**Hand-over note: pallet robot, after the visit**

The customer is an integrator who links pallet conveyors in existing factories. Forklifts now do the short runs between stations. They want a self-driving floor robot with a powered roller conveyor on top that fetches a pallet, carries it and hands it over. They plan 60 robots a year, and every site keeps its robots for years.

**Load.** 1,000 kg on 1,100 x 1,100 mm pallets, with the centre of gravity up to 1.4 m above the floor. A pallet leaves over the same edge that it came on by.

**Stations.** Roller tops are 710 mm above the floor and run at 0.2 m/s. The station's optical data link is 458 mm above the floor, at the middle of its front.

**Route.** Fire doors are 1,400 mm clear. At some stations the robot must turn round inside a 2,100 mm circle. It should travel at 1 m/s or more and start fully laden on a 5% ramp. One goods lift takes 2,000 kg, robot and load together.

**Power.** Seven hours on a charge. It recharges itself at floor contact plates that the customer has already chosen; they stand 24 mm high.

**Surroundings.** Indoors, on concrete, with dust, splinters and drips from the pallets. People walk the same aisles, so ISO 3691-4 applies. Gaps beside the moving rollers may not exceed 5 mm (EN 619).

**Service.** The site's own fitters must be able to change a roller or a drive wheel on the robot, with hand tools and a jack.

**Price.** Middle of the market. A stopped line costs them more than a dearer robot, but they won't pay for functions that they don't use.

**Our side.** We are a sheet-metal and welding shop with a small machine shop. There is no budget for moulds or press tools, and two people assemble.

## Design

**What 1,700 kg asks of the wheels**

I allow 700 kg for the robot, so 1,700 kg moves. Starting on 5% takes 834 N for the slope, about 334 N for rolling at 2%, and 340 N to accelerate at 0.2 m/s². That is 1,508 N, or 75 N m at each of two 200 mm wheels. Climbing steadily takes 58 N m. The other hard cases are braking with a tall load, and a pallet half on, with half its weight on the entry roller.

**Which way the pallet crosses**

Rollers could feed along the travel or across it. Between its outer rail faces the conveyor frame is 1,278 mm long in the direction of the roller shafts. Fed along the travel, that becomes the robot's width, and the door leaves 61 mm a side for electronics and bumpers. So pallets cross the long side, and two housings, 102 mm deep, stand at the ends. The robot is then 1,522 long and about 1,250 wide.

Two driven wheels on the middle axle turn it on the spot. Steered drives would do so too, but they add two axes for a sideways motion that nobody asked for.

**Grip on a ramp**

Drive wheels fixed between rigid casters can hang free at a ramp's foot. Sprung wheels stay down, but their force doesn't grow with the load. At a friction of 0.4 the laden start needs 3.8 kN on them, which is 55% of the empty robot's weight and leaves the casters little to steady it with.

I use a rocker on each side, with the drive wheel 270 mm behind its pivot and a caster ahead. Two more swivel casters are bolted to the chassis at the rear. Driving forward, the front caster touches 190 mm ahead of the pivot and the rear ones 870 mm behind it. The drive wheels therefore carry 600/870 x 190/460 = 28% of the weight, empty or laden. Laden that is 4.75 kN. The start then needs a friction of 0.32, and a stop on the brakes, with 2,000 N, needs 0.42. That is just over the 0.4 that I count on, so stopping must be tested on a dusty floor. Before release the scanners' protective field must be set to reach beyond the longest stop measured there, laden and downhill; if that field is too long for the aisles, the top speed must come down towards 1 m/s.

The body can pitch forward about the pivots, 270 mm ahead of centre. With the load at 1.4 m, the rear casters lift at about 1,650 x 9.81 x 0.27 / (1,000 x 1.3 + 650 x 0.35) = 2.9 m/s². Held to 130 N m a wheel, the drives brake at 2,600 N / 1,700 kg = 1.5 m/s².

**Drive units**

Each wheel has a 1 kW, 48 V servo motor and a 25:1 planetary wheel reducer, which give 72 N m rated and 150 N m peak. At 1.2 m/s the motor turns at 2,870 rpm. That peak would overload the reducer, rated at 130 N m, by 15%, so the servo drive's current is limited to give no more than 130; the laden start takes 75. The reducer's own bearings take 8 kN; a wheel sees 4.3 kN if the whole weight rests on the pivots and the casters trail forward. The 4 N m motor brakes give 2,000 N at the floor and stop the robot in about 0.6 m on level floor.

The rocker is 15 mm S355 plate. With 4.3 kN at the wheel, bending stresses it to about 55 MPa beside the pivot bore. Reducer seat and pivot seat are bored in one set-up, so the axes are parallel. The pivot is a 25 mm C45 pin in bronze bushes with centres 107 mm apart, which resist the twist from the offset wheel. Rubber buffers end the swing at 3 degrees.

**Carrying the load round the wheels**

A 10 mm chassis plate has openings for wheels and rockers, and 120 x 60 x 4 mm tubes on top carry the bending. A front post stands 280 mm ahead of its pivot; 4 kN there stresses a long beam to under 30 MPa.

Four posts carry a frame of 50 mm tube. The conveyor's seats stand almost over the posts and pass through the deck sheet, which carries none of the pallet's weight.

**Rollers, chain and stop**

Nine bought 76 mm rollers lie 139.7 mm apart, eleven pitches of 08B chain, so every horizontal loop has the same whole number of links. A seated pallet rests on seven. The entry roller may see 4.9 kN against its 5 kN rating, which is tight.

Motorised rollers would need a controller each. One 400 W gearmotor with chain from roller to roller needs one. Moving a pallet takes (0.05 x 9,810 + 0.4 x 1,000) x 0.038 = 34 N m, against 45 rated.

Pallets leave where they entered, so the far side has a fixed stop. At 0.2 m/s a pallet brings 20 J. Three foam pads give about 12 mm and hold the force to 3.5 kN. Steel channels between the rollers leave 4.2 mm on each side.

The conveyor is a cassette on two dowels, held by two M12 screws on the open side and two toggle latches on the other. Sponge gaskets round the deck's openings for seats and motor keep most drips from the electrics.

**People, and a pallet that sticks out**

Two safety scanners at opposite corners look out through the gap between base and body. Safety edges wrap both ends, and each housing has a stop button. The scan plane leaves at about 208 mm. I tilt it down by 1.5 degrees, so it is under 200 mm from 230 mm ahead of the edge.

A light beam runs 20 mm behind a seated pallet and locks the wheels when blocked. A pallet about one degree askew blocks it too, and the guides allow two. That can stop a line, so how the rollers square such a pallet against the pads must be worked out before release.

**Power and cables**

A 51.2 V, 100 Ah battery gives 5.12 kWh x 0.85 / 600 W = 7.25 hours. A sprung shoe hangs 18 mm above the floor; the dock's plate lifts it by 6 of its 10 mm.

Motor cables rise near the rocker's axis, where they hardly move. On the body floor cables run in rings, thick power cables below signals, and pass floor and deck in grommets.

**Sixty a year without tooling**

Nearly everything we make is laser-cut sheet, bent or rolled, or sawn tube. Notches, tenons and jig holes locate pieces for welding. Pins, hubs and pivot tubes are turned. Corner guards and camera bezels have shapes that sheet can't follow, so they are printed in nylon powder. Cage nuts that float 2 mm each way take up weld distortion behind the covers.

**Assembly and service**

The chassis is welded and coated first. Then come drive units, charger, scanners and casters; skirts; floor with electrics; upper frame, battery and deck; housings; and the cassette, built on a bench. The battery-side cover closes last, over the conveyor motor's plug.

Roller shafts drop into open slots under a cap. With guides and caps off and its chains parted, a roller lifts out. The two end rollers also need their corner guards off, and the one beside the stop needs the stop and its guard off too. A drive wheel comes off with the skirt removed and six screws out. It needs 51 mm of outward travel and the chassis opening gives 61.

**Check against the brief**

- 1,000 kg on 1,100 mm pallets: met by calculation for a seated pallet, 9.81 kN / 7 = 1.4 kN a roller against 5. Transfer is to be tested: the entry roller stays at 4.9 of its 5 kN only if the station's rollers stand level with it. The step in height that it can bear must be worked out, or stronger end rollers chosen.
- Load at 1.4 m: met by calculation, 2.9 against 1.5 m/s².
- Roller tops, speed, data link: met, at 710 mm, 0.2 m/s and 458 mm.
- Door: met, about 1,250 of 1,400 mm.
- Turning circle: met, 1,875 of 2,100 mm over the bumper corners.
- Travel speed: met, 1.2 m/s.
- Laden start on 5%: met by calculation, 75 against 130 N m and a friction of 0.32 against 0.4. The front edge comes closest to the slope when the drive wheels reach the ramp's foot, and keeps about 13 mm there.
- Goods lift: 1,700 kg by estimate; the first robot must be weighed.
- Seven hours: not shown. A new battery gives 7.25 at an average of 600 W, a guess to be tested; worn to 80% of its capacity it gives 5.8. A larger one must be chosen.
- Charging plates: height met; they pass 6 mm under the skirt. Contact with the customer's plates is to be tested.
- Roller gaps: not shown. They are 4.2 mm as drawn, but play at screws (0.25), shafts (0.2) and rail tenons (0.2) can open them to 4.9 of 5, before any bending error. The channels must be made wider.
- ISO 3691-4: missed. Within 230 mm of the ends, and along the sides, the scan plane passes over the 200 mm lying test piece. Before release both scanners, the cameras and the top of the base must come down until the plane leaves level and well below the top of the test piece on every side, and its height must be measured. Where they go has to be worked out: the chassis plate's top lies at 170 mm, and the cameras and the leads of cameras and scanners take up the 28 mm between it and the base's cover. The openings that let the drive wheels out then show above the base and need lids that come off. None of this is in the model yet: it still has the scanners tilted, and them, the cameras and the top of the base too high, and it lacks the lids.
- Roller and wheel changes: possible as laid out, to be tested with a fitter.
- Dust and drips: to be tested. The drive chains pass through an opening in the conveyor's base, with a cap above and a guard below, but no seal; where the guard drains has to be settled.
- Price: not costed.
- Sixty a year with two assemblers: not shown; the hours for one robot must be added up.
- Years of use: not shown; fatigue of the welds in rockers and chassis must be calculated.

One more weak spot: two pivots and two rear casters make four supports. On a twisted floor only flexing of frame and tyres keeps them all loaded, so the twist that they can follow must be calculated and grip there must be tested.

design.py (build123d, millimetres) builds the pieces and their assembly, and ends with product, the parts list, where each made piece names the folder of its shop programs. Its other words: bodies: what moves as one, the first standing still; joins: how the copies of a body hold; joints: a tree, each at 0 in the pose drawn; holds_by: the pair that keeps a setting, or hand, or load; stops: copies that meet at the end of a range; loops: pins that close a linkage; couples: gears, screws, belts and cables; rolls: how it runs on the floor; cables: drawn only; order: each copy with the way it comes from, and how far; show: about six seconds of the product at work; along: threaded on before the wire is fixed; carries: the load of its use; yearly: how many are made in a year; spec: the ratings, loads, sizes and flows of such a product; drives: what moves each axis; tools: tool points with their payload; unit: two parts of one bought reducer or screw; tolerances: datums, sizes and fits that matter, by piece. Part 1 of 5:

FILE: design.py
"""Conveyor-top mobile robot for 1,000 kg pallets: X is travel, Y is load transfer, Z is up."""

import math
from collections import namedtuple
from contextlib import contextmanager
from functools import cache

from build123d import *


# ---------------------------------------------------------------- sizes

# Outside
CLEARANCE, BASE_TOP, BODY_FOOT, BODY_TOP, TOP = 30, 200, 300, 600, 904
BASE_X, BODY_X, HALF_W, CORNER = 739, 757, 590, 75
SKIN, SEAM = 2, 0.5
NECK_X, NECK_Y, NECK_CHAMFER = 650, 503, 65
LAMP_H, BASE_LAMP_Z, BODY_LAMP_Z = 25, 111, 562
CLEAR = {3: 3.4, 4: 4.5, 5: 5.5, 6: 6.6, 8: 9, 10: 11, 12: 13.5}  # ISO 273 clearance holes
PITCH = {3: 0.5, 4: 0.7, 5: 0.8, 6: 1, 8: 1.25, 10: 1.5, 12: 1.75}  # ISO 262 coarse threads
COVER_HOLE = 5  # round the M4 that join welded pieces
CLINCH = {4: (5.4, 7.9), 5: (6.4, 8.7)}  # self-clinching nuts: hole and body
NUT_FLOAT, NUT_RIM, NUT_T, CAGE_T, CAGE_TAB = 2, 4.5, 4, 0.8, 7  # weld-on cage nuts: their float each way takes up the welded frame between floor and deck

# Chassis
PLATE_Z, PLATE_T, PLATE_GAP, FRAME_PAD_T, TAB_T, TAB_FOOT = 160, 10, 4, 12, 4, 34
PLATE_TOP = PLATE_Z + PLATE_T
PLATE_X, PLATE_Y = BASE_X - PLATE_GAP, HALF_W - PLATE_GAP
BEAM_W, BEAM_H, TUBE_WALL, CROSS_BEAM_L, LONG_BEAM_Y = 60, 120, 4, 900, 290
BEAM_TOP = PLATE_TOP + BEAM_H
FRONT_BEAM_L, BEAM_MITRE = 890, 45  # the front cross beam's ends are cut back underneath, over the rockers' casters
CROSS_BEAM_X, OUTRIGGER_END, TENON_W, TENON_H, WELD_FIT = 550, 496, 40, 8, 0.4
FRONT_CASTER_X, REAR_CASTER_X, CASTER_D, CASTER_TRAIL, CASTER_SEAT = 510, -CROSS_BEAM_X, 125, 50, PLATE_Z - 6
CASTER_PLATE, CASTER_BOLTS = (135, 110), [(x, y) for x in (-52.5, 52.5) for y in (-40, 40)]
POST_Y, FOOT_W, FOOT_L, FOOT_BOLT, FOOT_DOWEL, DOWEL_D, DOWEL_SEAT = 350, 70, 190, 50, 80, 10, 9.98
FRAME_DOWELS = [(s * CROSS_BEAM_X, POST_Y + s * FOOT_DOWEL) for s in (1, -1)]  # the first stands in a hole of its foot, the second in a slot
CHARGER_X, CHARGER_Z, CHARGER_T, CHARGER_BOSS = REAR_CASTER_X, 66, 4, 14
SHOE_Z, SHOE_STROKE = 18, 10  # the robot backs over the dock's floor plate, 24 high, which passes 6 under the skirt and lifts the sprung shoe by 6
CHARGER_BOLTS = [(CHARGER_X, y) for y in (-88, 88)]
CONTACT_BOLTS = [(CHARGER_X, y) for y in (-25, 25)]
RISER_Y, DROP_X, RISER_X, EDGE_LEAD_Y = 150, 615, 725, 134  # cable ways into the base and up into the housings
GROMMETS = {"Chassis grommet": (48, 48, PLATE_T), "Neck grommet": (16, 28, SKIN), "Floor grommet": (48, 120, 3), "Deck grommet": (22, 150, 3)}  # opening and wall
CHASSIS_WAY, NECK_WAY_Z = (DROP_X, RISER_Y - 20), PLATE_TOP + 14
CLIP_X, CLIP_H, CLIP_SCREW, CLIP_Y = 688, 8, 10, (-370, -200, -30, 230, 370)  # clips of the base lamps' leads, under the plate

# Drive units; along the axle, 0 is the inner face of the arm
WHEEL_D, WHEEL_W, RIM_D, BAND_T, HUB_SHOULDER = 200, 70, 160, 5, 4
ARM_Y, ARM_T, ARM_H, ARM_BOSS, NOSE_H, TAIL_H, TAIL_X = 398, 15, 100, 140, 60, 45, -140
CASTER_Y, CASTER_SEAT_T, NOSE_JOINT = ARM_Y + ARM_T / 2, 12, (360, 40)
NOSE_TENON, NOSE_BEVEL, BEVEL_R = 15, 6.5, 7.5  # ISO 9692-1 double bevel of 45 degrees on the arm's side of that joint
ARM_JIG_HOLES = [(-100, -25), (135, 0), (325, 25)]
AXLE_Z, WHEEL_FROM, WEB_AT, WEB_T = WHEEL_D / 2, 22, 67, 12
WHEEL_WAY = (130, 330, 555)  # the plate's opening: half its length, and its sides; the wheel slides off its reducer inside it
REDUCER_SPIGOT, REDUCER_PCD, REDUCER_FLANGE, OUTPUT_PCD, OUTPUT_PILOT, REDUCER_RATIO = 100, 118, 10, 63, 40, 25
MOTOR_AT, MOTOR_L, MOTOR_SQUARE, MOTOR_PCD, MOTOR_FLANGE, MOTOR_SHAFT = -98, 190, 80, 90, 10, 19  # 80 mm servo flange, pilot 70
MOTOR_SOCKETS = {"motor": -110, "encoder": -165}
PIVOT_X, PIN_D, PIVOT_TUBE_D, PIVOT_FROM, PIVOT_TO = 270, 25, 45, -45, 82
PIVOT_FLANGE_D, PIVOT_FLANGE_T, PIVOT_PCD = 84, 10, 66
BUSH_D, BUSH_L, BUSH_FLANGE, PIVOT_PLAY, LUG_T = 32, 23.5, 3.5, 0.5, 12
LUG_AT = (PIVOT_FROM - BUSH_FLANGE - PIVOT_PLAY - LUG_T, PIVOT_TO + BUSH_FLANGE + PIVOT_PLAY)
KEEPER_T, KEEPER_GROOVE_D, KEEPER_GROOVE_W, KEEPER_BOLTS = 4, 18, 4.15, [(-18, 28), (18, 28)]
ROD_X, ROD_D, ROD_SHOULDER_D, ROD_THREAD, SEAT_T, SEAT_HOLE = -165, 18, 32, 29, 10, 22
SWING, BUFFER_GAP, BUFFER_H = 3, 23.6, 12
UPPER_BUFFER_Z = AXLE_Z + SEAT_T / 2 + BUFFER_GAP
LOWER_BUFFER_Z = AXLE_Z - SEAT_T / 2 - BUFFER_GAP - BUFFER_H

# Base covers
SKIRT_TOP = BASE_TOP - SKIN
SKIRT_SEAM_X, SKIRT_SEAM_Y, SKIRT_SEAM_Z = 577, 445, 159
SKIRT_SIDE_SCREWS, SKIRT_END_SCREWS = [(-568, 77), (-252, 44), (252, 44), (568, 77)], [(-364, 98), (364, 98)]
SKIRT_TAB_W, SKIRT_TAB_END, BACKING_TAB_Y, NECK_TAB_W, NECK_TAB_PIN = 35, 34, (-135, 165), 26, 22
COVER_SCREWS = [*[(557 * k / 3, -522) for k in (-3, -1, 1, 3)], *[(690, 420 * k) for k in (-1, 0, 1)]]
COVER_SPACER, SPACER_STUD, SPACER_THREAD = SKIRT_TOP - PLATE_TOP, 7, 10
NECK_SIDE_SCREWS, NECK_END_SCREWS = [(-555, 222), (570, 222)], [(-170, 237), (170, 237)]
BUMPER_FROM, BUMPER_H, BUMPER_RAIL_T, BUMPER_T = 586, 25, 5, 17
BUMPER_Z = CLEARANCE + BUMPER_H / 2
BUMPER_SIDE_SCREW, BUMPER_END_SCREWS = 620, (-470, -160, 200, 470)
SCANNER_X, SCANNER_Y, SCANNER_W, SCANNER_BACK, SCANNER_HOOD, SCANNER_PLATE_T = 660, 517, 100, -54, 86, 4
SCANNER_BODY_H, HOOD_BACK, HOOD_CAP_Z, HOOD_TOP = 33, -42, 67, 82
SCANNER_BOLTS = [(u, v) for u in (-38, 24) for v in (-30, 30)]
SCANNER_PLATE_BOLTS, SCANNER_ARM = [(562, 539), (525, 539), (525, 485)], (512, 473, 550)  # the plate's arm: its end and its sides
# The scan plane leaves the scanner at 208, over the base's top. The plate's bend dips it along the travel: it is under the 200 mm lying test piece
# of ISO 3691-4 from 230 ahead of the safety edge, and at 172 where the 1,300 protective field ends
SCANNER_BEND_X, SCANNER_DIP = 582, 1.5
RECESS_W, RECESS_Z, CAMERA_TILT, CAMERA_UP, CAMERA_PLUG = 160, 171, 15, 13.5, 35
CAMERA_W, CAMERA_H, CAMERA_RIM, CAMERA_SCREW, BEZEL_BACK, BEZEL_BOLTS = 90, 25, 2, 22.5, 28, [(718, -102), (718, 102)]

# Lamps; 0 is the middle of the corner's radius, X points out of the corner
LAMP_BOARD_AT, LAMP_BOARD_W, LAMP_BOARD_H, LAMP_SCREW, LENS_WALL, LENS_WING = 45, 90, 24, 38, 3, 14
LAMP_HOLES = [(-LAMP_SCREW, 0), (LAMP_SCREW, 0)]
BOARD_T, BOARD_CORNER, BOARD_HOLE = 1.6, 2, 3.2

# Body frame
TRAY_T, TUBE, FLOOR_Z = 3, 50, BEAM_TOP + FRAME_PAD_T
FLOOR_TOP, DECK_Z = FLOOR_Z + TRAY_T, BODY_TOP - TRAY_T
POST_FOOT, POST_TOP, END_TUBE_X = FLOOR_TOP + PLATE_T, DECK_Z - TUBE, 670
FLANGE_FROM, FLANGE_TO, END_TAB_W, HAND_WAY = 200, 625, 50, (280, 495)  # through the deck's flanges a hand reaches the electrics
DECK_SCREWS = (-400, 0, 400)
SEAT_X, SEAT_L, SEAT_PAD_T, SEAT_BOLT_X, SEAT_PIN_X = 557, 120, 12, 515, 600  # four M12 eye bolts, DIN 580, in the pads lift the robot
GASKET_W, GASKET_T = 8, 12.7  # sponge rubber round each opening in the deck; the cassette squeezes it to 9
BATTERY_W, BATTERY_L, BATTERY_H, BATTERY_FOOT, BATTERY_GUIDE_L = 270, 530, 220, 5, 790
BATTERY_BOLTS, BATTERY_KEEPER_T = [(x, LONG_BEAM_Y) for x in (-100, 100)], 6
AISLE_X, AISLE_W, CROSS_AISLE_Y, EAR, PORT_Z = 338, 110, -430, 14, 22
RING_W, RING_H, RING_WALL, RING_Y, RING_X = 72, 78, 3, ((212, 15, -150, -237), (-280, 55, 228)), (-150, 0, 150)  # cable rings: front and rear aisle, cross aisle
GLAND_X, GLAND_Y = PIVOT_X - 10, ARM_Y + MOTOR_AT + sum(MOTOR_SOCKETS.values()) / 2  # over the rocker's axis, where its cables hardly move
GLAND_OPENING, GLAND_SCREWS = (36, 86), [(x, y) for x in (-16, 16) for y in (-51.5, 51.5)]  # as for a 16-pole industrial plug
GLAND_WAYS = {name: (ARM_Y + MOTOR_AT + at - GLAND_Y, d) for (name, at), d in zip(MOTOR_SOCKETS.items(), (10, 7))}  # place, and the cable's diameter
COUPLING_X, COUPLING_Y, COUPLING_H, COUPLING_PORT, COUPLING_SCREW = 385, 480, 50, 18, 30  # of the conveyor motor's lead, behind the battery cover
SERVICE_Y, SERVICE_Z, ISOLATOR_X, SOCKET_X, SERVICE_SCREW = -535, 398, 260, 350, 24
SERVICE_BOLTS = [(235, -512), (375, -512)]
SPEAKER_X, SPEAKER_BOLTS = 690, [(720, -62), (720, 62)]

# Side covers
SIDE_X = 622
SIDE_BIG_SCREWS = [(x, z) for x in (-593, 593) for z in (357, 519)]
SIDE_SMALL_SCREWS = [(x, z) for x in (-255, 255) for z in (322, 533)]
WELL_Z, WELL_W, WELL_WALL, WELL_L, WELL_BACK_T, LINK_SCREW = 458, 80, 2, 100, 4, 28
HATCH_X, HATCH_W, HATCH_H = 305, 204, 71
HATCH_MAGNETS, HINGE_AT, HINGE_D, HINGE_L = [(-93, 5), (93, 5)], HATCH_H / 2 - 16, 8, 18  # from the hatch's middle, y downward

# End housings
INNER_X, WALL_TOP = 655, TOP - SKIN
PANEL_W, PANEL_H, PANEL_Z, PANEL_EDGE, PANEL_FRAME_T = 938, 301, 713.5, 7, 4
PANEL_SCREWS = [((PANEL_W / 2 - PANEL_EDGE) * i / 2, PANEL_Z + (PANEL_H / 2 - PANEL_EDGE) * j)
                for i in range(-2, 3) for j in (-1, 0, 1) if j or abs(i) == 2]
END_SCREW_Y, END_SCREW_LOW, END_SCREW_HIGH = 298, 326, 537
END_SCREWS = [(y, z) for y in (-END_SCREW_Y, END_SCREW_Y) for z in (END_SCREW_LOW, END_SCREW_HIGH)]
GRILLE_Z, GRILLE_PITCH, GRILLE_HOLE = 411, (20, 15), 5
BEAM_SLOTS, BEAM_Z, SENSOR_T, SENSOR_SCREWS = (-531, -330, 330, 531), 847, 12, [(685, -11), (685, 11)]
SENSOR_BACK, SHELF_T, PLUG_Y, PLUG_Z, SENSOR_HOLE = 693, 3, 18, 748, 18.3
TOP_SCREW_X, TOP_COVER_Y, TOP_COVER_SCREW, CAP_Y, CAP_SCREW = (669, 742), 350, 338, 460, 471
BUTTON_X, BUTTON_PLATE_W, BUTTON_PLATE_Y, BUTTON_PLATE_T, BUTTON_HOLE = 709, 72, (-149, 305), 1.5, 22.3  # IEC 60947-5-1 holes
BUTTON_TOP, BUTTON_L, STOP_BUTTON_Y = TOP + BUTTON_PLATE_T, 45, -110
FRONT_BUTTONS = [(name, 265 - 62.5 * k) for k, name in enumerate(("Antenna base", "Antenna base", "Selector switch", "Service port", "Service port", "Push button"))]
REAR_BUTTONS = [(name, 263 - 76.5 * k) for k, name in enumerate(("Push button", "Push button", "Key switch", "Blanking plug", "Key switch"))]
GEAR_PLATE_X, GEAR_PLATE_BOLTS = 662, [(701, y) for y in (-290, -40, 290)]
IO_Y, IO_Z, IO_W, IO_H, IO_STANDOFF = -165, 715, 150, 90, 10
IO_HOLES = [(x * (IO_W / 2 - 5), y * (IO_H / 2 - 5)) for x in (-1, 1) for y in (-1, 1)]
IO_PLUGS = {"supply": (-54, -36), "lamp 1": (-28, -36), "lamp 2": (-12, -36), "lamp 3": (4, -36), "lamp 4": (20, -36), "speaker": (36, -36),
            **{f"sensor {k + 1}": (-52 + 17 * k, 36) for k in range(5)}, "buttons": (45, 36)}

# Conveyor cassette
CASSETTE_Z, CASSETTE_T, CASSETTE_X, CASSETTE_Y, RAIL_CHAMFER = DECK_Z + SEAT_PAD_T, 6, 639, 622, 19
RAIL_Z, RAIL_TOP, RAIL_T, RAIL_END_T = CASSETTE_Z + CASSETTE_T, 715, 8, 4
SLOT_FLOOR_R, SLOT_CORNER_R = 15, 3  # half the payload on the entry roller stresses a slot's round floor to 125 MPa
CHAIN_PITCH, TEETH, TOOTH_W, TOOTH_TIP_D, SPROCKET_HUB_D = 12.7, 16, 7.2, 69.5, 50.5  # ISO 606 chain 08B
SEAT_R, SEAT_ANGLE, FLANK_R, FLANK_ANGLE = 4.35, 65, 20, 14
PITCH_R = CHAIN_PITCH / 2 / math.sin(math.pi / TEETH)
ROLLERS, ROLLER_PITCH, ROLLER_D, ROLLER_WALL, ROLLER_Z, ROLLER_END = 9, 11 * CHAIN_PITCH, 76, 3, 672, 574
ROLLER_Y = [(k - ROLLERS // 2) * ROLLER_PITCH for k in range(ROLLERS)]
GAP_Y = [y + ROLLER_PITCH / 2 for y in ROLLER_Y[:-1]]
SHAFT_D, SHAFT_FLATS, SHAFT_SHOULDER, SHAFT_END = 20, 14, CASSETTE_X - RAIL_T - 1, CASSETTE_X + 5  # the flats drop into open slots of the rails
CUP_L, CUP_RIM, ROWS = 48, 4, (19, 43)  # each chain is 17 wide, and 3.9 more at its connecting link
NIP_GAP, FINGER_W, FINGER_H, FINGER_X, FINGER_TOP, FINGER_SPACER = 4, 56, 51, 570, ROLLER_Z - 2, 50  # plates close the gaps beside the rollers; EN 619 allows 5
PRESENCE_Y = GAP_Y[-1]  # a sensor in the deck looks up at each end of the pallet
GEARMOTOR_X, GEARMOTOR_Y, GEARMOTOR_PCD, GEARMOTOR_SHAFT, KEY_W, SET_SCREW_AT = 563, ROLLER_PITCH / 2, 120, 22, 6, 5
GEARMOTOR_Z = ROLLER_Z - ROLLER_PITCH * math.sin(math.radians(60))
MOTOR_PLATE_HALF, MOTOR_PLATE_LOW, DRIVE_GUARD_DEPTH, DRIVE_GUARD_BOLTS = 100, -62, 65, [(-80, -35), (80, -35)]
MOTOR_WAY_X, MOTOR_WAY = 456, (372, 220)  # the deck's opening
GUARD_X, GUARD_T, ROLLER_NOTCH, LIP_Z, LIP_SCREW_Z = 575, 3, 80, 692, 705
GUARD_BOLT_X, GUARD_END, RAIL_TABS = 556, 599.5, (-490, 490)
CASSETTE_EYES = [(x, y) for x in (-465, 465) for y in (-POST_Y, POST_Y)]  # M8 eye bolts lift the cassette
GUIDE_X, GUIDE_T, GUIDE_TOP, GUIDE_FOOT_Y, FLARE_Y, FLARE_L, FLARE_ANGLE = 572, 4, 778, 507, 547, 76, 15
GUIDE_POST, GUIDE_SCREWS = 20, [(590, GAP_Y[k]) for k in (0, 2, 5, 7)]  # in the gaps where the chain takes the outer row
RAIL_END_X, CAP_FLANGE_Y = 597, 585  # rail and cap end behind the guides' flares
TONGUE_AT, TONGUE_W = 46, 14  # along each flare: a tongue against the rail cap's edge takes the pallet's push
CAP_TOP = RAIL_TOP + SKIN
STOP_T, STOP_X, STOP_EAR_X, STOP_TOP, STOP_DEPTH, STOP_LIP = 4, 560, 624, 819, 47, 36
STOP_Y = -CASSETTE_Y - STOP_T
STOP_WINDOW_X, STOP_WINDOW_Z, STOP_WINDOW = 442.5, 667.5, (93, 61)
STOP_EAR_SCREW, STOP_SILL_SCREW, SILL_L, SILL_H = (609, 693), 551, 1140, 12
PAD_W, PAD_T, PAD_H, PAD_SCREW = 102, 25, 40, 30
PAD_X, PAD_Z = (PAD_W / 2 - STOP_X, 0, STOP_X - PAD_W / 2), STOP_TOP - PAD_H / 2
PAD_FACE_Y, PALLET, PALLET_ROOM = STOP_Y + STOP_DEPTH + SKIN + PAD_T, 1100, 20  # ISO 6780 pallet, 1,100 square
OVERHANG_Y = PAD_FACE_Y + PALLET + PALLET_ROOM  # the safety beam passes behind a pallet that stands at the pads
OVERHANG_W, OVERHANG_NOSE, OVERHANG_SCREWS = 24, 10, [(685, -7), (685, 7)]  # its sensor, in the front housing
SHELF_Y = OVERHANG_Y + OVERHANG_W / 2 + 2
STOP_POST_T, STOP_POST_X, STOP_POST_TOP, CORNER_PLATE_X, CORNER_PLATE_TOP = 15, (505, 540), 809, (576, 616), 702
STOP_POST_Y, HEAD_H = CASSETTE_Y - RAIL_END_T - STOP_POST_T / 2, 25
HEAD_L = STOP_DEPTH - 2 * STOP_T - RAIL_END_T - STOP_POST_T
CORNER_SCREWS, CORNER_SEAT, CORNER_GUARD_LOW, CORNER_GUARD_TOP, TOOTH_GAP = (584, 599), 3, 660, 708, 3
SILL_Y, SILL_TOP, STOP_GUARD_SCREWS = SILL_H / 2 - CASSETTE_Y, RAIL_Z + SILL_H, (-375, -125, 125, 375)
HANDLE_X, HANDLE_Y, HANDLE_SPAN = 349, -600, 120
LOCATOR_X, LOCATOR_W, LOCATOR_T, LOCATOR_H, LOCATOR_R, LOCATOR_SCREW = 442, 45, 16, 27, 3, 12
LOCATOR_Y = -HALF_W - 1 - LOCATOR_T / 2
LATCH_X, LATCH_Z, LATCH_OPEN, LATCH_BASE_T = 533, 545, 70, 5
LATCH_SCREWS = [(x, z) for x in (-23, 23) for z in (-34, 6)]
LEVER_PIN, BAIL_PIN, BAIL_TOP = (-14, 0), (-12, -23), (-13.5, 42)  # y and z from the latch's seat
HOOK_TAB_T, HOOK_TAB_H, HOOK_SCREWS = 6, 36, [(-22, 50), (22, 50)]
HOOK_Y = -1 - HOOK_TAB_T

X, Y, Z = Vector(1, 0, 0), Vector(0, 1, 0), Vector(0, 0, 1)
HERE = Location()
ENDS = [HERE, Rot(0, 0, 180)]  # the rear half repeats the front half, turned
SIGNS = (1, -1)
SKIRT_TABS = [*[Pos(x + SKIRT_TAB_W / 2, SKIN - HALF_W, 0) * Rot(0, 0, 90) for x, _ in SKIRT_SIDE_SCREWS],
              *[Pos(BASE_X - SKIN, y + SKIRT_TAB_W / 2, 0) * Rot(0, 0, 180) for y in (*[y for y, _ in SKIRT_END_SCREWS], *BACKING_TAB_Y)]]
NECK_TABS = [*[Pos(x, SKIN - NECK_Y, 0) * Rot(0, 0, -90) for x, _ in NECK_SIDE_SCREWS], *[Pos(NECK_X - SKIN, y, 0) for y, _ in NECK_END_SCREWS]]
SCANNER = Pos(SCANNER_X, SCANNER_Y, 0) * Rot(0, 0, 45)
SCANNER_SEAT = Pos(SCANNER_BEND_X, 0, PLATE_Z) * Rot(0, SCANNER_DIP, 0) * Pos(-SCANNER_BEND_X, 0, 0) * SCANNER
CAMERA = Pos(BASE_X - SKIN, 0, RECESS_Z) * Rot(0, -CAMERA_TILT, 0) * Pos(0, 0, CAMERA_UP)


def facing(point, way, x=None):
    """A place whose z points along way."""
    return Plane(point, x_dir=x, z_dir=way).location


def row(y, outer=True, end=0):
    """A place on the body floor, with the terminals toward the cable aisle."""
    side = 1 if outer else -1
    return ENDS[end] * Pos(AISLE_X + side * AISLE_W / 2, y, FLOOR_TOP) * Rot(0, 0, 0 if outer else 180)


def on_gear_plate(y):
    """A place in the front housing, with the terminals downward."""
    return facing((GEAR_PLATE_X + SKIN, y, 680), X, Z)


def at_both_ends(*ways):
    return [f"{end} {way}" for way in ways for end in ("front", "rear")]


# Bought electrical units: depth, width, height, cooling fins, terminals, places. Fuses, drives and computer lie nearest the side covers
Unit = namedtuple("Unit", "depth width height fins terminals places")
UNITS = {
    "Fuse holder": Unit(45, 60, 40, 0, ["battery", "isolator", "socket"], [row(490, False)]),
    "Busbar block": Unit(50, 150, 40, 0, ["plus", "minus", "drive plus", "drive minus", "dock plus", "dock minus", "socket minus", "converter", "precharge"], [row(352, False)]),
    "Drive busbar": Unit(50, 100, 40, 0, ["left", "right", "conveyor", "chopper", "plus", "minus"], [row(460)]),
    "Servo drive": Unit(115, 160, 60, 11, ["supply", "motor", "encoder", "safety", "release", "CAN in", "CAN out"], [row(298), row(-330)]),
    "Contactor": Unit(60, 56, 75, 0, ["in", "coil", "out", "tap"], [row(y) for y in (-106, -20, 66, -192)]),
    "Brake chopper": Unit(100, 90, 60, 7, ["bus"], [row(34, False)]),
    "Precharge resistor": Unit(30, 36, 32, 2, ["in", "out"], [row(-62, False)]),
    "Converter": Unit(95, 150, 50, 9, ["in", "enable", "out"], [row(-312, False)]),
    "Computer": Unit(120, 200, 70, 15, ["supply", "Ethernet", "CAN in", "CAN out", "battery", "inertial", *at_both_ends("camera", "link")], [row(-410, end=1)]),
    "Safety controller": Unit(110, 270, 100, 0, ["supply", "Ethernet", *at_both_ends("stop", "scanner", "edge"), "overhang", "spare", "left drive", "right drive", "conveyor",
                                                 "contactor 1", "contactor 2", "contactor 3", "socket", "reset", "mode"], [row(-130, end=1)]),
    "Brake release unit": Unit(100, 100, 80, 0, ["supply", "key", "left", "right"], [row(310, end=1)]),
    "Terminal block": Unit(50, 140, 45, 0, ["supply", "computer", "safety", "switch", "release", *at_both_ends("IO", "CAN")], [row(-440, False, 1)]),
    "Ethernet switch": Unit(90, 130, 40, 0, ["supply", "computer", "safety", "wireless", "service 1", "service 2", *at_both_ends("scanner"), "spare"], [row(-185, False, 1)]),
    "Inertial sensor": Unit(45, 45, 32, 0, ["USB"], [row(0, False, 1)]),
    "Conveyor drive": Unit(110, 70, 50, 5, ["supply", "safety", "CAN in", "CAN out", "motor"], [on_gear_plate(105)]),
    "Wireless client": Unit(100, 56, 34, 0, ["Ethernet"], [on_gear_plate(215)]),
}

# ---------------------------------------------------------------- modelling helpers


def level(z):
    return Plane.XY.offset(z)


def across_x(x):
    """Sketch in y and z; extrudes toward +x."""
    return Plane.YZ.offset(x)


def across_y(y):
    """Sketch in x and z; extrudes toward -y."""
    return Plane.XZ.offset(-y)


def span(u0, u1, v0, v1, r=0, mode=Mode.ADD):
    """A rectangle in the open sketch, by its edges."""
    with Locations(((u0 + u1) / 2, (v0 + v1) / 2)):
        if r:
            RectangleRounded(abs(u1 - u0), abs(v1 - v0), r, mode=mode)
        else:
            Rectangle(abs(u1 - u0), abs(v1 - v0), mode=mode)


def rounds(d, points, mode=Mode.SUBTRACT):
    """Round holes in the open sketch."""
    with Locations(*points):
        Circle(d / 2, mode=mode)


def block(x0, x1, y0, y1, z0, z1, mode=Mode.ADD):
    with Locations(((x0 + x1) / 2, (y0 + y1) / 2, (z0 + z1) / 2)):
        Box(abs(x1 - x0), abs(y1 - y0), abs(z1 - z0), mode=mode)


def boss(d, length, way, points, mode=Mode.ADD):
    with Locations(*[facing(p, way) for p in points]):
        Cylinder(d / 2, length, align=(Align.CENTER, Align.CENTER, Align.MIN), mode=mode)


def holes(d, way, points, depth=8):
    """Holes that reach depth to both sides of the points."""
    with Locations(*[facing(p, way) for p in points]):
        Hole(d / 2, depth)


def polar(d, count, start=0):
    return [(d / 2 * math.cos(a), d / 2 * math.sin(a)) for k in range(count) for a in [math.radians(start + 360 * k / count)]]


def quad(x, y):
    return [(i * x, j * y) for i in SIGNS for j in SIGNS]


def at_z(points, z):
    return [(x, y, z) for x, y in points]


def moved(place, points):
    return [tuple((place * Pos(*p)).position)[:len(p)] for p in points]


def both_ends(points):
    return [p for end in ENDS for p in moved(end, points)]


def strip(points, t, r=None):
    """Section of bent sheet: one face runs through the points, the metal lies to its left; r is the inside radius, t if left out."""
    r, points = r or t, [Vector(*p) for p in points]
    ways = [(b - a).normalized() for a, b in zip(points, points[1:])]
    lefts = [Z.cross(w) for w in ways]
    edges = [Edge.make_line(points[k], points[k] + lefts[k] * t) for k in (0, -1)]
    for offset in (0, t):
        here = points[0] + lefts[0] * offset
        for k, corner in enumerate(points[1:-1]):
            side = 1 if ways[k].cross(ways[k + 1]).Z > 0 else -1
            radius = r + t if side > 0 else r
            centre = corner - ways[k] * radius * math.tan(math.radians(ways[k].get_angle(ways[k + 1])) / 2) + lefts[k] * radius * side
            arc = [centre - n.normalized() * (radius * side - offset) for n in (lefts[k], lefts[k] + lefts[k + 1], lefts[k + 1])]
            edges += [Edge.make_line(here, arc[0]), Edge.make_three_point_arc(*arc)]
            here = arc[2]
        edges.append(Edge.make_line(here, points[-1] + lefts[-1] * offset))
    return Face(Wire.combine(edges)[0])


def half_section(outside, inside=()):
    """Face to revolve about Z: outside and inside are (diameter, z), both from the low end to the high one."""
    inside = inside or [(0, outside[0][1]), (0, outside[-1][1])]
    return Face(Wire.make_polygon([(d / 2, 0, z) for d, z in [*outside, *reversed(inside)]]))


def rod(d, z0, z1, low=0.0, high=0.0):
    """A plain diameter as (diameter, z), with chamfers; negative ones open the mouth of a bore."""
    return [*([(d - 2 * low, z0), (d, z0 + abs(low))] if low else [(d, z0)]), *([(d, z1 - abs(high)), (d - 2 * high, z1)] if high else [(d, z1)])]


def box_tube(w, h, wall, r):
    with BuildSketch() as section:
        RectangleRounded(w, h, r)
        RectangleRounded(w - 2 * wall, h - 2 * wall, r - wall, mode=Mode.SUBTRACT)
    return section.sketch


def corner_of(half_x, side):
    """Place of a rounded corner, X pointing out of it."""
    return Pos(half_x - CORNER, side * (HALF_W - CORNER), 0) * Rot(0, 0, side * 45)


def cable_way(name, point=(0, 0), grow=0, mode=Mode.SUBTRACT):
    """The opening for a grommet, in the open sketch."""
    width, length = (size + 2 * grow for size in GROMMETS[name][:2])
    with Locations(point):
        if length > width:
            SlotOverall(length, width, rotation=90, mode=mode)
        else:
            Circle(width / 2, mode=mode)


def lamp_slot(half_x, side, z):
    block(half_x - CORNER, half_x + 1, side * (HALF_W - CORNER), side * (HALF_W + 1), z - (LAMP_H + SEAM) / 2, z + (LAMP_H + SEAM) / 2, Mode.SUBTRACT)


def nut_holes(nuts):
    """nuts: sets of clinch nuts, as (thread, the way that their bodies point, places on the sheet's far face)."""
    for d, way, points in nuts:
        holes(CLINCH[d][0], way, points)


def ear_holes(name):
    depth, width = UNITS[name][:2]
    return [(depth / 2, s * (width + EAR) / 2, 0) for s in SIGNS]


# ---------------------------------------------------------------- chassis


@cache
def make_chassis_plate():
    with BuildPart() as plate:
        with BuildSketch():
            RectangleRounded(2 * PLATE_X, 2 * PLATE_Y, CORNER - PLATE_GAP)
            RectangleRounded(960, 440, 30, mode=Mode.SUBTRACT)
            half, inner, outer = WHEEL_WAY
            for s in SIGNS:
                span(-half, half, s * inner, s * outer, 10, Mode.SUBTRACT)
                with Locations((FRONT_CASTER_X, s * CASTER_Y)):  # the rocker's nose stands through the plate
                    RectangleRounded(CASTER_PLATE[0] + 14, CASTER_PLATE[1] + 8, 12, mode=Mode.SUBTRACT)
                span(PIVOT_X + 38, FRONT_CASTER_X, s * (ARM_Y - 6), s * (ARM_Y + ARM_T + 6), 6, Mode.SUBTRACT)
                with Locations(*[(PIVOT_X, s * (ARM_Y + at + LUG_T / 2)) for at in LUG_AT]):
                    Rectangle(TENON_W + WELD_FIT, LUG_T + WELD_FIT, mode=Mode.SUBTRACT)
                rounds(CLEAR[10], [(ROD_X, s * CASTER_Y)])
                rounds(10, [(REAR_CASTER_X + x, s * CASTER_Y + y) for x, y in CASTER_BOLTS])
            for end in ENDS:
                with Locations(end * SCANNER):
                    span(-72, 120, -53, 53, 6, Mode.SUBTRACT)
                    span(25, 120, -100, 100, mode=Mode.SUBTRACT)
                with Locations(end):
                    rounds(6, SCANNER_PLATE_BOLTS)
                    span(700, 760, -92, 92, 6, Mode.SUBTRACT)  # camera
                    cable_way("Chassis grommet", CHASSIS_WAY)
                    rounds(4, COVER_SCREWS + BEZEL_BOLTS + [(CLIP_X - CLIP_SCREW, y) for y in CLIP_Y])
                with Locations(*[end * tab for tab in SKIRT_TABS]):  # a notch locates each skirt tab
                    span(0, SKIRT_TAB_W, -WELD_FIT / 2, SKIRT_TAB_W + WELD_FIT / 2, mode=Mode.SUBTRACT)
                with Locations(*[end * tab for tab in NECK_TABS]):  # and a jig pin each neck tab
                    rounds(CLEAR[6], [(-NECK_TAB_PIN, 0)])
            rounds(8, CHARGER_BOLTS)
        extrude(amount=PLATE_T)
    return plate.part


def cross_beam(length, mitre):
    with BuildPart() as beam:
        extrude(Plane.XZ * box_tube(BEAM_W, BEAM_H, TUBE_WALL, 2 * TUBE_WALL), length / 2, both=True)
        if mitre:
            with BuildSketch(Plane.YZ):
                Trapezoid(length, BEAM_H, 90 - mitre, rotation=180)
            extrude(amount=BEAM_W, both=True, mode=Mode.INTERSECT)
        holes(16, Z, [(0, s * POST_Y + k * FOOT_BOLT, BEAM_H / 2) for s in SIGNS for k in SIGNS])  # vents, and room for the tap
    return beam.part


@cache
def make_front_cross_beam():
    return cross_beam(FRONT_BEAM_L, BEAM_MITRE)


@cache
def make_rear_cross_beam():
    return cross_beam(CROSS_BEAM_L, 0)


@cache
def make_long_beam():
    with BuildPart() as beam:
        extrude(Plane.YZ * box_tube(BEAM_W, BEAM_H, TUBE_WALL, 2 * TUBE_WALL), CROSS_BEAM_X - BEAM_W / 2, both=True)
        holes(8, Z, [(0, 0, BEAM_H / 2)])  # vent for welding
    return beam.part


@cache
def make_outrigger():
    """Carries the pivot lugs' load into the long beam."""
    with BuildPart() as beam:
        extrude(Plane.XZ * box_tube(BEAM_W, BEAM_H, TUBE_WALL, 2 * TUBE_WALL), (OUTRIGGER_END - LONG_BEAM_Y - BEAM_W / 2) / 2, both=True)
    return beam.part


def foot_plate(t, bolt_hole, dowel_hole, slotted=False):
    with BuildPart() as plate:
        with BuildSketch():
            RectangleRounded(FOOT_W, FOOT_L, 6)
            rounds(bolt_hole, [(0, s * FOOT_BOLT) for s in SIGNS])
            rounds(dowel_hole, [(0, FOOT_DOWEL)])
            if slotted:
                with Locations((0, -FOOT_DOWEL)):
                    SlotCenterToCenter(5, DOWEL_D + 0.4, mode=Mode.SUBTRACT)
        extrude(amount=t)
    return plate.part


@cache
def make_frame_pad():
    return foot_plate(FRAME_PAD_T, 12, DOWEL_SEAT)


@cache
def make_battery_pad():
    with BuildPart() as pad:
        with BuildSketch():
            RectangleRounded(BATTERY_W, FOOT_W, 6)
            rounds(8, [(x, 0) for x, _ in BATTERY_BOLTS])
            rounds(12.5, [(0, 0)])  # leaves the beam's vent open
        extrude(amount=FRAME_PAD_T)
    return pad.part


@cache
def make_pivot_lug():
    with BuildPart() as lug:
        with BuildSketch() as outline:
            Polygon((-32, -32), (32, -32), (45, PLATE_Z - AXLE_Z), (-45, PLATE_Z - AXLE_Z), align=None)
            fillet(outline.vertices().group_by(Axis.Y)[0], 20)
            span(-TENON_W / 2, TENON_W / 2, PLATE_Z - AXLE_Z, PLATE_Z - AXLE_Z + TENON_H)
            rounds(PIN_D, [(0, 0)])
            rounds(6, KEEPER_BOLTS)
        extrude(amount=LUG_T)
    return lug.part


@cache
def make_skirt_tab():
    """An angle that hangs in a notch of the chassis plate and takes knocks on skirt and bumper; the skirt lies on x = 0."""
    with BuildPart() as angle:
        with BuildSketch(level(SKIRT_TAB_END)):
            span(0, SKIRT_TAB_W, 0, SKIRT_TAB_W)
            span(TAB_T, SKIRT_TAB_W, TAB_T, SKIRT_TAB_W, mode=Mode.SUBTRACT)
        extrude(amount=PLATE_TOP - SKIRT_TAB_END)
        holes(4, X, [(0, SKIRT_TAB_W / 2, z) for z in {z for _, z in SKIRT_SIDE_SCREWS + SKIRT_END_SCREWS}])
    return angle.part


@cache
def make_neck_tab():
    """An angle that stands on the chassis plate; the neck's panel lies on x = 0."""
    with BuildPart() as angle:
        with BuildSketch(across_y(NECK_TAB_W / 2)):
            add(strip([(-TAB_FOOT, PLATE_TOP), (0, PLATE_TOP), (0, 250)], TAB_T))
        extrude(amount=NECK_TAB_W)
        holes(4, X, [(0, 0, z) for z in {z for _, z in NECK_SIDE_SCREWS + NECK_END_SCREWS}])
        holes(CLEAR[6], Z, [(-NECK_TAB_PIN, 0, PLATE_TOP)])
    return angle.part


@cache
def make_charger_bracket():
    with BuildPart() as bracket:
        low, high = CHARGER_Z, PLATE_Z - CHARGER_T
        with BuildSketch(across_x(CHARGER_X - 30)):
            add(strip([(-104, high), (-66, high), (-66, low), (66, low), (66, high), (104, high)], CHARGER_T))
        extrude(amount=60)
        holes(CLEAR[8], Z, at_z(CHARGER_BOLTS, PLATE_Z))
        holes(CLEAR[6], Z, at_z(CONTACT_BOLTS, low))
        holes(28, Z, [(CHARGER_X, 0, low)])
    return bracket.part


SHOE_COLLAR = SHOE_Z + 21  # lies on the housing's rim


@cache
def make_collector_housing():
    with BuildPart() as housing:
        block(-45, 45, -55, 55, SHOE_COLLAR - 3, CHARGER_Z)
        block(-41.2, 41.2, -51.2, 51.2, SHOE_COLLAR, SHOE_COLLAR + 4 + SHOE_STROKE, Mode.SUBTRACT)
        block(-38.2, 38.2, -48.2, 48.2, 0, SHOE_COLLAR, Mode.SUBTRACT)
        boss(24, CHARGER_BOSS, Z, [(0, 0, CHARGER_Z)])
        holes(6, Z, [(0, y, CHARGER_Z) for _, y in CONTACT_BOLTS], 11)
    return housing.part


@cache
def make_charging_contacts():
    """The collector's shoe: two poles, with ramps that ride up onto the dock's plate."""
    with BuildPart() as shoe:
        with BuildSketch(Plane.XZ):
            Polygon((-38, SHOE_Z + 9), (-18, SHOE_Z), (18, SHOE_Z), (38, SHOE_Z + 9), (38, SHOE_COLLAR), (-38, SHOE_COLLAR), align=None)
        extrude(amount=48, both=True)
        block(-41, 41, -51, 51, SHOE_COLLAR, SHOE_COLLAR + 4)
        block(-40, 40, -12, 12, 0, SHOE_Z + 12, Mode.SUBTRACT)
    return shoe.part


@cache
def make_caster_plate():
    with BuildPart() as plate:
        with BuildSketch(level(CASTER_SEAT)):
            RectangleRounded(*CASTER_PLATE, 12)
            rounds(CLEAR[10], CASTER_BOLTS)
        extrude(amount=PLATE_Z - CASTER_SEAT)
        revolve(half_section([(40, 128), (40, 132), (24, 132), (24, 141), (96, 141), (96, CASTER_SEAT)]), Axis.Z)  # king pin and race
    return plate.part


@cache
def make_caster_fork():
    with BuildPart() as fork:
        axle = (-CASTER_TRAIL, CASTER_D / 2)
        with BuildSketch(across_y(53)):
            Polygon((axle[0] - 17, axle[1]), (axle[0] + 14, axle[1] - 10), (42, 132), (42, 140), (-42, 140), (-42, 132), align=None)
            rounds(34, [axle], Mode.ADD)
        extrude(amount=106)
        block(-80, 80, -46, 46, 0, 132.1, Mode.SUBTRACT)
        boss(82, 1, Z, [(0, 0, 140)])
        holes(24.1, Z, [(0, 0, 140)], 10)
        boss(20, 116, Y, [(axle[0], -58, axle[1])])
    return fork.part


@cache
def make_caster_wheel():
    with BuildPart() as wheel:
        half = [(40, 5), (CASTER_D - 6, 5), (CASTER_D, 8), (CASTER_D, 40), (CASTER_D - 6, 43), (40, 43), (40, 45.8)]
        revolve(half_section([*[(d, -z) for d, z in reversed(half)], *half], rod(20.1, -45.8, 45.8)), Axis.Z)
    return wheel.part


# ---------------------------------------------------------------- drive units

FLANGE_TOP = ARM_T + PIVOT_FLANGE_T
PIVOT_TUBE = ([*rod(PIVOT_TUBE_D - 1, PIVOT_FROM, -2, 1), *rod(PIVOT_TUBE_D - 0.03, 0, ARM_T), *rod(PIVOT_FLANGE_D, ARM_T, FLANGE_TOP), *rod(PIVOT_TUBE_D, FLANGE_TOP, PIVOT_TO, 0, 1)],
              rod(BUSH_D, PIVOT_FROM, PIVOT_TO, -0.5, -0.5))
GROOVE_AT = LUG_AT[1] + LUG_T
PIVOT_PIN = [*rod(PIN_D - 0.05, LUG_AT[0] - 2, GROOVE_AT, 1), *rod(KEEPER_GROOVE_D, GROOVE_AT, GROOVE_AT + KEEPER_GROOVE_W),
             *rod(PIN_D - 0.05, GROOVE_AT + KEEPER_GROOVE_W, GROOVE_AT + 10, 0, 1)], []
WHEEL_TO = WHEEL_FROM + WHEEL_W
HUB_TO = WHEEL_TO + HUB_SHOULDER
RIM_SEAT_D = RIM_D + 0.1  # the tyre's steel band is pressed on; at the least, 0.04, it holds 1,000 N m
WHEEL_HUB = ([*rod(RIM_SEAT_D, WHEEL_FROM, WHEEL_TO, 1), *rod(RIM_D + 8, WHEEL_TO, HUB_TO, 0, 1)],
             [*rod(RIM_D - 20, WHEEL_FROM, WEB_AT, -1), *rod(OUTPUT_PILOT, WEB_AT, WEB_AT + WEB_T, -0.5), *rod(RIM_D - 20, WEB_AT + WEB_T, HUB_TO, 0, -1)])
ROD_SHOULDER = UPPER_BUFFER_Z + BUFFER_H
STOP_ROD = [*rod(ROD_D, LOWER_BUFFER_Z, ROD_SHOULDER, 1), *rod(ROD_SHOULDER_D, ROD_SHOULDER, PLATE_Z, 0, 1)], []


def turned(profile):
    with BuildPart() as piece:
        revolve(half_section(*profile), Axis.Z)
    return piece.part


def rocker_outline():
    """One shape for both sides, drawn about the axle."""
    half, nose, tail = ARM_H / 2, PLATE_Z + CASTER_SEAT_T - AXLE_Z, -SEAT_T / 2
    heel, tip = FRONT_CASTER_X - CASTER_PLATE[0] / 2 - 12, FRONT_CASTER_X + CASTER_PLATE[0] / 2 - 10
    with BuildSketch() as outline:
        Polygon((0, -half), (PIVOT_X + 55, -half), (heel, nose), (tip, nose), (tip, nose + 20), (heel + 45, nose + NOSE_H), (heel - 20, nose + NOSE_H),
                (PIVOT_X + 40, half), (0, half), align=None)
        fillet(outline.vertices().filter_by(lambda v: 0 < v.X < tip), 20)
        Circle(ARM_BOSS / 2)
        span(TAIL_X, 0, tail - TAIL_H, tail)
        fillet(outline.vertices().filter_by(lambda v: abs(math.hypot(v.X, v.Y) - ARM_BOSS / 2) < 0.01 and abs(v.Y) > 1), 15)
    return outline.sketch


def nose_side(play, mode):
    """What lies beyond the rocker's joint, with the tenon that locates it, in the open sketch."""
    x, y = NOSE_JOINT
    with BuildSketch(mode=Mode.PRIVATE) as side:
        span(x, 2 * FRONT_CASTER_X, -ARM_H, 2 * ARM_H)
        span(x - NOSE_TENON - play, x, y - NOSE_TENON - play, y + NOSE_TENON + play)
    add(side.sketch, mode=mode)


def square_edged_arm():
    """The seats of reducer and pivot tube are bored in one set-up."""
    with BuildPart() as arm:
        with BuildSketch():
            add(rocker_outline())
            nose_side(WELD_FIT / 2, Mode.SUBTRACT)
            rounds(REDUCER_SPIGOT, [(0, 0)])
            rounds(PIVOT_TUBE_D, [(PIVOT_X, 0)])
            rounds(8, polar(REDUCER_PCD, 6) + [(PIVOT_X + x, y) for x, y in polar(PIVOT_PCD, 6)])
            rounds(CLEAR[8], ARM_JIG_HOLES)
        extrude(amount=ARM_T / 2, both=True)
        chamfer(arm.edges().filter_by(GeomType.CIRCLE).filter_by(lambda e: e.is_closed and e.radius > 20), 0.5)
    return arm.part


@cache
def make_suspension_arm():
    """Shoulders and mortise are bevelled from both faces, so that the nose is welded through; the land between locates it."""
    (x, y), plate = NOSE_JOINT, square_edged_arm()
    with BuildPart() as arm:
        add(plate)
        for s in SIGNS:
            for depth, half in ((0, ARM_H), (NOSE_TENON + WELD_FIT / 2, NOSE_TENON + WELD_FIT / 2)):
                with BuildSketch(level(s * ARM_T / 2)):
                    span(x - depth - NOSE_BEVEL, FRONT_CASTER_X, y - half - NOSE_BEVEL, y + half + NOSE_BEVEL, BEVEL_R)
                extrude(amount=-s * NOSE_BEVEL, taper=45, mode=Mode.SUBTRACT)
    return arm.part

@cache
def make_rocker_nose():
    with BuildPart() as nose:
        with BuildSketch():
            add(rocker_outline())
            nose_side(0, Mode.INTERSECT)
        extrude(amount=ARM_T / 2, both=True)
    return nose.part


@cache
def make_caster_seat():
    with BuildPart() as seat:
        with BuildSketch():
            RectangleRounded(*CASTER_PLATE, 12)
            rounds(10, CASTER_BOLTS)
        extrude(amount=CASTER_SEAT_T)
    return seat.part


@cache
def make_pivot_tube():
    with BuildPart() as tube:
        revolve(half_section(*PIVOT_TUBE), Axis.Z)
        holes(CLEAR[8], Z, at_z(polar(PIVOT_PCD, 6), FLANGE_TOP), PIVOT_FLANGE_T)
    return tube.part


@cache
def make_pivot_bush():
    return turned(([*rod(BUSH_D + 0.04, -BUSH_L, 0, 0.5), *rod(39, 0, BUSH_FLANGE)], rod(PIN_D, -BUSH_L, BUSH_FLANGE, -0.4, -0.4)))


@cache
def make_pivot_pin():
    return turned(PIVOT_PIN)


@cache
def make_pin_keeper():
    with BuildPart() as keeper:
        with BuildSketch():
            span(-30, 30, KEEPER_GROOVE_D / 2 + 0.2, 39, 3)
            rounds(CLEAR[6], KEEPER_BOLTS)
        extrude(amount=KEEPER_T)
    return keeper.part


@cache
def make_buffer_seat():
    """Lies on the rocker's tail, and swings between the two buffers."""
    with BuildPart() as seat:
        with BuildSketch():
            span(-30, 58, -25, 25, 8)
            rounds(SEAT_HOLE, [(0, 0)])
        extrude(amount=SEAT_T / 2, both=True)
    return seat.part


@cache
def make_stop_rod():
    with BuildPart() as stop:
        revolve(half_section(*STOP_ROD), Axis.Z)
        holes(10, Z, [(0, 0, LOWER_BUFFER_Z), (0, 0, PLATE_Z)], ROD_THREAD)
    return stop.part


@cache
def make_rubber_buffer():
    return turned((rod(34, 0, BUFFER_H, 1, 1), rod(ROD_D - 0.5, 0, BUFFER_H)))


@cache
def make_buffer_washer():
    return turned((rod(30, 0, 2.5), rod(10.5, 0, 2.5)))


@cache
def make_reducer_housing():
    with BuildPart() as housing:
        with BuildSketch(level(MOTOR_AT)):
            RectangleRounded(MOTOR_SQUARE, MOTOR_SQUARE, 8)
        extrude(amount=35)
        revolve(half_section([*rod(96, MOTOR_AT + 35, -REDUCER_FLANGE), *rod(136, -REDUCER_FLANGE, 0), *rod(REDUCER_SPIGOT - 0.03, 0, 57, 0, 1)]), Axis.Z)
        inside = [*rod(70, MOTOR_AT, MOTOR_AT + 4), *rod(28, MOTOR_AT + 4, MOTOR_AT + 6.9), *rod(36.1, MOTOR_AT + 6.9, -59.9),
                  *rod(16.1, -59.9, -40.1), *rod(78.2, -40.1, 10.1), *rod(70.1, 10.1, 57)]
        revolve(half_section(inside), Axis.Z, mode=Mode.SUBTRACT)
        holes(CLEAR[8], Z, at_z(polar(REDUCER_PCD, 6), -REDUCER_FLANGE / 2), REDUCER_FLANGE / 2)
        holes(6, Z, at_z(polar(MOTOR_PCD, 4, 45), MOTOR_AT), 14)
    return housing.part


@cache
def make_reducer_output():
    with BuildPart() as carrier:
        revolve(half_section([*rod(78, -40, 10), *rod(70, 10, 57.2), *rod(80, 57.2, WEB_AT), *rod(OUTPUT_PILOT - 0.03, WEB_AT, WEB_AT + 6, 0, 0.5)]), Axis.Z)
        holes(16.1, Z, [(0, 0, -40)], 30.1)
        holes(8, Z, at_z(polar(OUTPUT_PCD, 6), WEB_AT), 9.5)
    return carrier.part


@cache
def make_reducer_input():
    with BuildPart() as sun:
        revolve(half_section([*rod(36, MOTOR_AT + 7, -60), *rod(16, -60, -10)]), Axis.Z)
        holes(MOTOR_SHAFT, Z, [(0, 0, MOTOR_AT + 7)], 29)
        block(0, MOTOR_SHAFT / 2 + 2.8, -KEY_W / 2, KEY_W / 2, MOTOR_AT, MOTOR_AT + 36, Mode.SUBTRACT)  # DIN 6885
    return sun.part


@cache
def make_servo_motor():
    with BuildPart() as case:
        with BuildSketch():
            RectangleRounded(MOTOR_SQUARE, MOTOR_SQUARE, 8)
        extrude(amount=-MOTOR_L)
        for x, y in quad(1, 1):
            block(x * 25.5, x * 41, y * 25.5, y * 41, -MOTOR_L, -MOTOR_FLANGE, Mode.SUBTRACT)  # room for the flange screws
        boss(69.97, 3, Z, [(0, 0, 0)])
        boss(24, 22, X, [(MOTOR_SQUARE / 2, 0, z) for z in MOTOR_SOCKETS.values()])
        inside = [*rod(12.1, -182.1, -150.1), *rod(56, -150.1, -134.9), *rod(20.1, -134.9, -115.1), *rod(45, -115.1, -24.9), *rod(MOTOR_SHAFT + 0.1, -24.9, 3)]
        revolve(half_section(inside), Axis.Z, mode=Mode.SUBTRACT)
        holes(CLEAR[6], Z, at_z(polar(MOTOR_PCD, 4, 45), 0), MOTOR_FLANGE)
    return case.part


@cache
def make_servo_rotor():
    """Encoder stub, brake disc, magnet pack and shaft."""
    with BuildPart() as rotor:
        revolve(half_section([*rod(12, -182, -150), *rod(54, -150, -135), *rod(20, -135, -115), *rod(44, -115, -25), *rod(MOTOR_SHAFT - 0.02, -25, 35, 0, 0.5)]), Axis.Z)
        block(0, MOTOR_SHAFT / 2 + 2.5, 0.02 - KEY_W / 2, KEY_W / 2 - 0.02, 8, 33)
    return rotor.part


@cache
def make_wheel_hub():
    with BuildPart() as hub:
        revolve(half_section(*WHEEL_HUB), Axis.Z)
        holes(CLEAR[8], Z, at_z(polar(OUTPUT_PCD, 6), WEB_AT), WEB_T + 1)
    return hub.part


@cache
def make_tyre():
    return turned((rod(WHEEL_D, WHEEL_FROM, WHEEL_TO, 4, 4), rod(RIM_D + 2 * BAND_T, WHEEL_FROM, WHEEL_TO)))


@cache
def make_tyre_band():
    return turned((rod(RIM_D + 2 * BAND_T, WHEEL_FROM, WHEEL_TO), rod(RIM_D, WHEEL_FROM, WHEEL_TO, -1, -1)))


# ---------------------------------------------------------------- base covers and sensors


def bumper_screws(side):
    """Places on the skirt's inner face, and the way their heads face."""
    ends = [((BASE_X - SKIN, y, BUMPER_Z), -X) for y in BUMPER_END_SCREWS if (y > SKIRT_SEAM_Y) == (side > 0)]
    return [*ends, ((BUMPER_SIDE_SCREW, side * (HALF_W - SKIN), BUMPER_Z), -side * Y)]


@cache
def make_skirt():
    with BuildPart() as skirt:
        with BuildSketch(level(CLEARANCE)):
            add(strip([(CORNER - BASE_X + SEAM, -HALF_W), (BASE_X, -HALF_W), (BASE_X, SKIRT_SEAM_Y)], SKIN, CORNER - SKIN))
        extrude(amount=SKIRT_TOP - CLEARANCE)
        block(-BASE_X, SEAM - SKIRT_SEAM_X, -HALF_W - 1, 0, 0, SKIRT_SEAM_Z + SEAM, Mode.SUBTRACT)
        block(BASE_X - 9, BASE_X + 1, -RECESS_W / 2, RECESS_W / 2, RECESS_Z, BASE_TOP, Mode.SUBTRACT)
        lamp_slot(BASE_X, -1, BASE_LAMP_Z)
        holes(COVER_HOLE, Y, [(x, -HALF_W, z) for x, z in SKIRT_SIDE_SCREWS])
        holes(COVER_HOLE, X, [(BASE_X, y, z) for y, z in SKIRT_END_SCREWS])
        for point, way in bumper_screws(-1):
            holes(CLEAR[4], way, [point])
        holes(8, X, [(BASE_X, EDGE_LEAD_Y, BUMPER_Z)])  # lead of the safety edge
    return skirt.part


@cache
def make_scanner_corner():
    with BuildPart() as corner:
        with BuildSketch(level(CLEARANCE)):
            add(strip([(BASE_X, SKIRT_SEAM_Y), (BASE_X, HALF_W), (SKIRT_SEAM_X, HALF_W)], SKIN, CORNER - SKIN))
        extrude(amount=SKIRT_TOP - CLEARANCE)
        block(0, BASE_X - CORNER, 0, HALF_W + 1, SKIRT_SEAM_Z, BASE_TOP, Mode.SUBTRACT)
        lamp_slot(BASE_X, 1, BASE_LAMP_Z)
        for point, way in bumper_screws(1):
            holes(CLEAR[4], way, [point])
    return corner.part


@cache
def make_corner_top():
    with BuildPart() as top:
        with BuildSketch(level(SKIRT_TOP)):
            RectangleRounded(2 * BASE_X, 2 * HALF_W, CORNER)
            with Locations(SCANNER):
                span(SCANNER_BACK + SCANNER_W + 3, 120, -SCANNER_W / 2 - 1.5, SCANNER_W / 2 + 1.5, mode=Mode.INTERSECT)
        extrude(amount=SKIN)
    return top.part


@cache
def make_base_cover():
    with BuildPart() as cover:
        with BuildSketch(level(SKIRT_TOP)):
            RectangleRounded(2 * BASE_X, 2 * HALF_W, CORNER)
            Polygon((-SCANNER_X, -SCANNER_Y), (-SCANNER_X - 200, -SCANNER_Y - 200), (1000, -1000), (SCANNER_X + 200, SCANNER_Y + 200), (SCANNER_X, SCANNER_Y),
                    align=None, mode=Mode.INTERSECT)
            x, y = NECK_X + SEAM, NECK_Y + SEAM
            Polygon((-x, -y), (x - NECK_CHAMFER, -y), (x, NECK_CHAMFER - y), (x, y), (-x, y), align=None, mode=Mode.SUBTRACT)
            with Locations(*[end * SCANNER for end in ENDS]):
                span(-90, 120, -SCANNER_W / 2 - 2, SCANNER_W / 2 + 2, mode=Mode.SUBTRACT)
            span(BASE_X - 10, BASE_X + 1, -RECESS_W / 2, RECESS_W / 2, mode=Mode.SUBTRACT)
            rounds(CLEAR[4], COVER_SCREWS)
        extrude(amount=SKIN)
    return cover.part


@cache
def make_spacer(length):
    with BuildPart() as spacer:
        with BuildSketch():
            RegularPolygon(3.5, 6, major_radius=False)
        extrude(amount=length)
        boss(4, SPACER_STUD, -Z, [(0, 0, 0)])
        holes(4, Z, [(0, 0, length)], SPACER_THREAD)
    return spacer.part


@cache
def make_neck_side():
    with BuildPart() as panel:
        with BuildSketch(across_y(SKIN - NECK_Y)):
            span(-572, NECK_X - NECK_CHAMFER - SKIN, PLATE_TOP + 2, FLOOR_Z - 1)
            span(-70, 70, PLATE_Z, SKIRT_TOP - 2, 5, Mode.SUBTRACT)  # lets the drive wheel out
            rounds(COVER_HOLE, NECK_SIDE_SCREWS)
        extrude(amount=SKIN)
    return panel.part


NECK_WAY = facing((NECK_X - SKIN, CAMERA_PLUG, NECK_WAY_Z), X, Z)


@cache
def make_neck_end():
    with BuildPart() as panel:
        with BuildSketch(level(PLATE_TOP + 2)):
            add(strip([(NECK_X - NECK_CHAMFER, -NECK_Y), (NECK_X, NECK_CHAMFER - NECK_Y), (NECK_X, 433)], SKIN))
        extrude(amount=FLOOR_Z - PLATE_TOP - 3)
        holes(COVER_HOLE, X, [(NECK_X, y, z) for y, z in NECK_END_SCREWS])
        with BuildSketch(Plane(NECK_WAY)):  # passes the camera's USB plug
            cable_way("Neck grommet", mode=Mode.ADD)
        extrude(amount=SKIN, mode=Mode.SUBTRACT)
    return panel.part


def bumper_section(inside, t):
    """Plan of a U that lies this far outside the skirt."""
    x, y = BASE_X + inside + t, HALF_W + inside + t
    return strip([(BUMPER_FROM, -y), (x, -y), (x, y), (BUMPER_FROM, y)], t, CORNER + inside)


@cache
def make_bumper_rail():
    with BuildPart() as rail:
        with BuildSketch(level(CLEARANCE)):
            add(bumper_section(0, BUMPER_RAIL_T))
        extrude(amount=BUMPER_H)
        for point, way in bumper_screws(-1) + bumper_screws(1):
            holes(4, way, [point], 9)
        holes(8, X, [(BASE_X, EDGE_LEAD_Y, BUMPER_Z)])
    return rail.part


@cache
def make_safety_edge():
    with BuildPart() as edge:
        with BuildSketch(level(CLEARANCE)):
            add(bumper_section(BUMPER_RAIL_T, BUMPER_T))
        extrude(amount=BUMPER_H)
        rims = edge.edges().filter_by(Axis.Z, reverse=True)
        outer = lambda e: e.center().X > BASE_X + 15 or abs(e.center().Y) > HALF_W + 15 or e.geom_type == GeomType.CIRCLE and e.radius > CORNER + 15
        fillet(rims.filter_by(outer), 10)
    return edge.part


@cache
def make_scanner_plate():
    """Its arm is screwed under the chassis plate; the bend is set on a gauge"""
    with BuildPart() as plate:
        (end, inner, outer), drop = SCANNER_ARM, (SCANNER_X - SCANNER_BEND_X) * math.tan(math.radians(SCANNER_DIP))
        with BuildSketch(across_y(outer)):
            add(strip([(SCANNER_X, PLATE_Z - drop), (SCANNER_BEND_X, PLATE_Z), (end, PLATE_Z)], SCANNER_PLATE_T))
        extrude(amount=outer - inner)
        with BuildSketch(Plane(SCANNER_SEAT)):
            span(SCANNER_BACK, 42, -48, 48, 10)
        extrude(amount=-SCANNER_PLATE_T)
        with Locations(SCANNER_SEAT):
            holes(CLEAR[5], Z, at_z(SCANNER_BOLTS, 0))
        holes(CLEAR[6], Z, at_z(SCANNER_PLATE_BOLTS, PLATE_Z))
    return plate.part
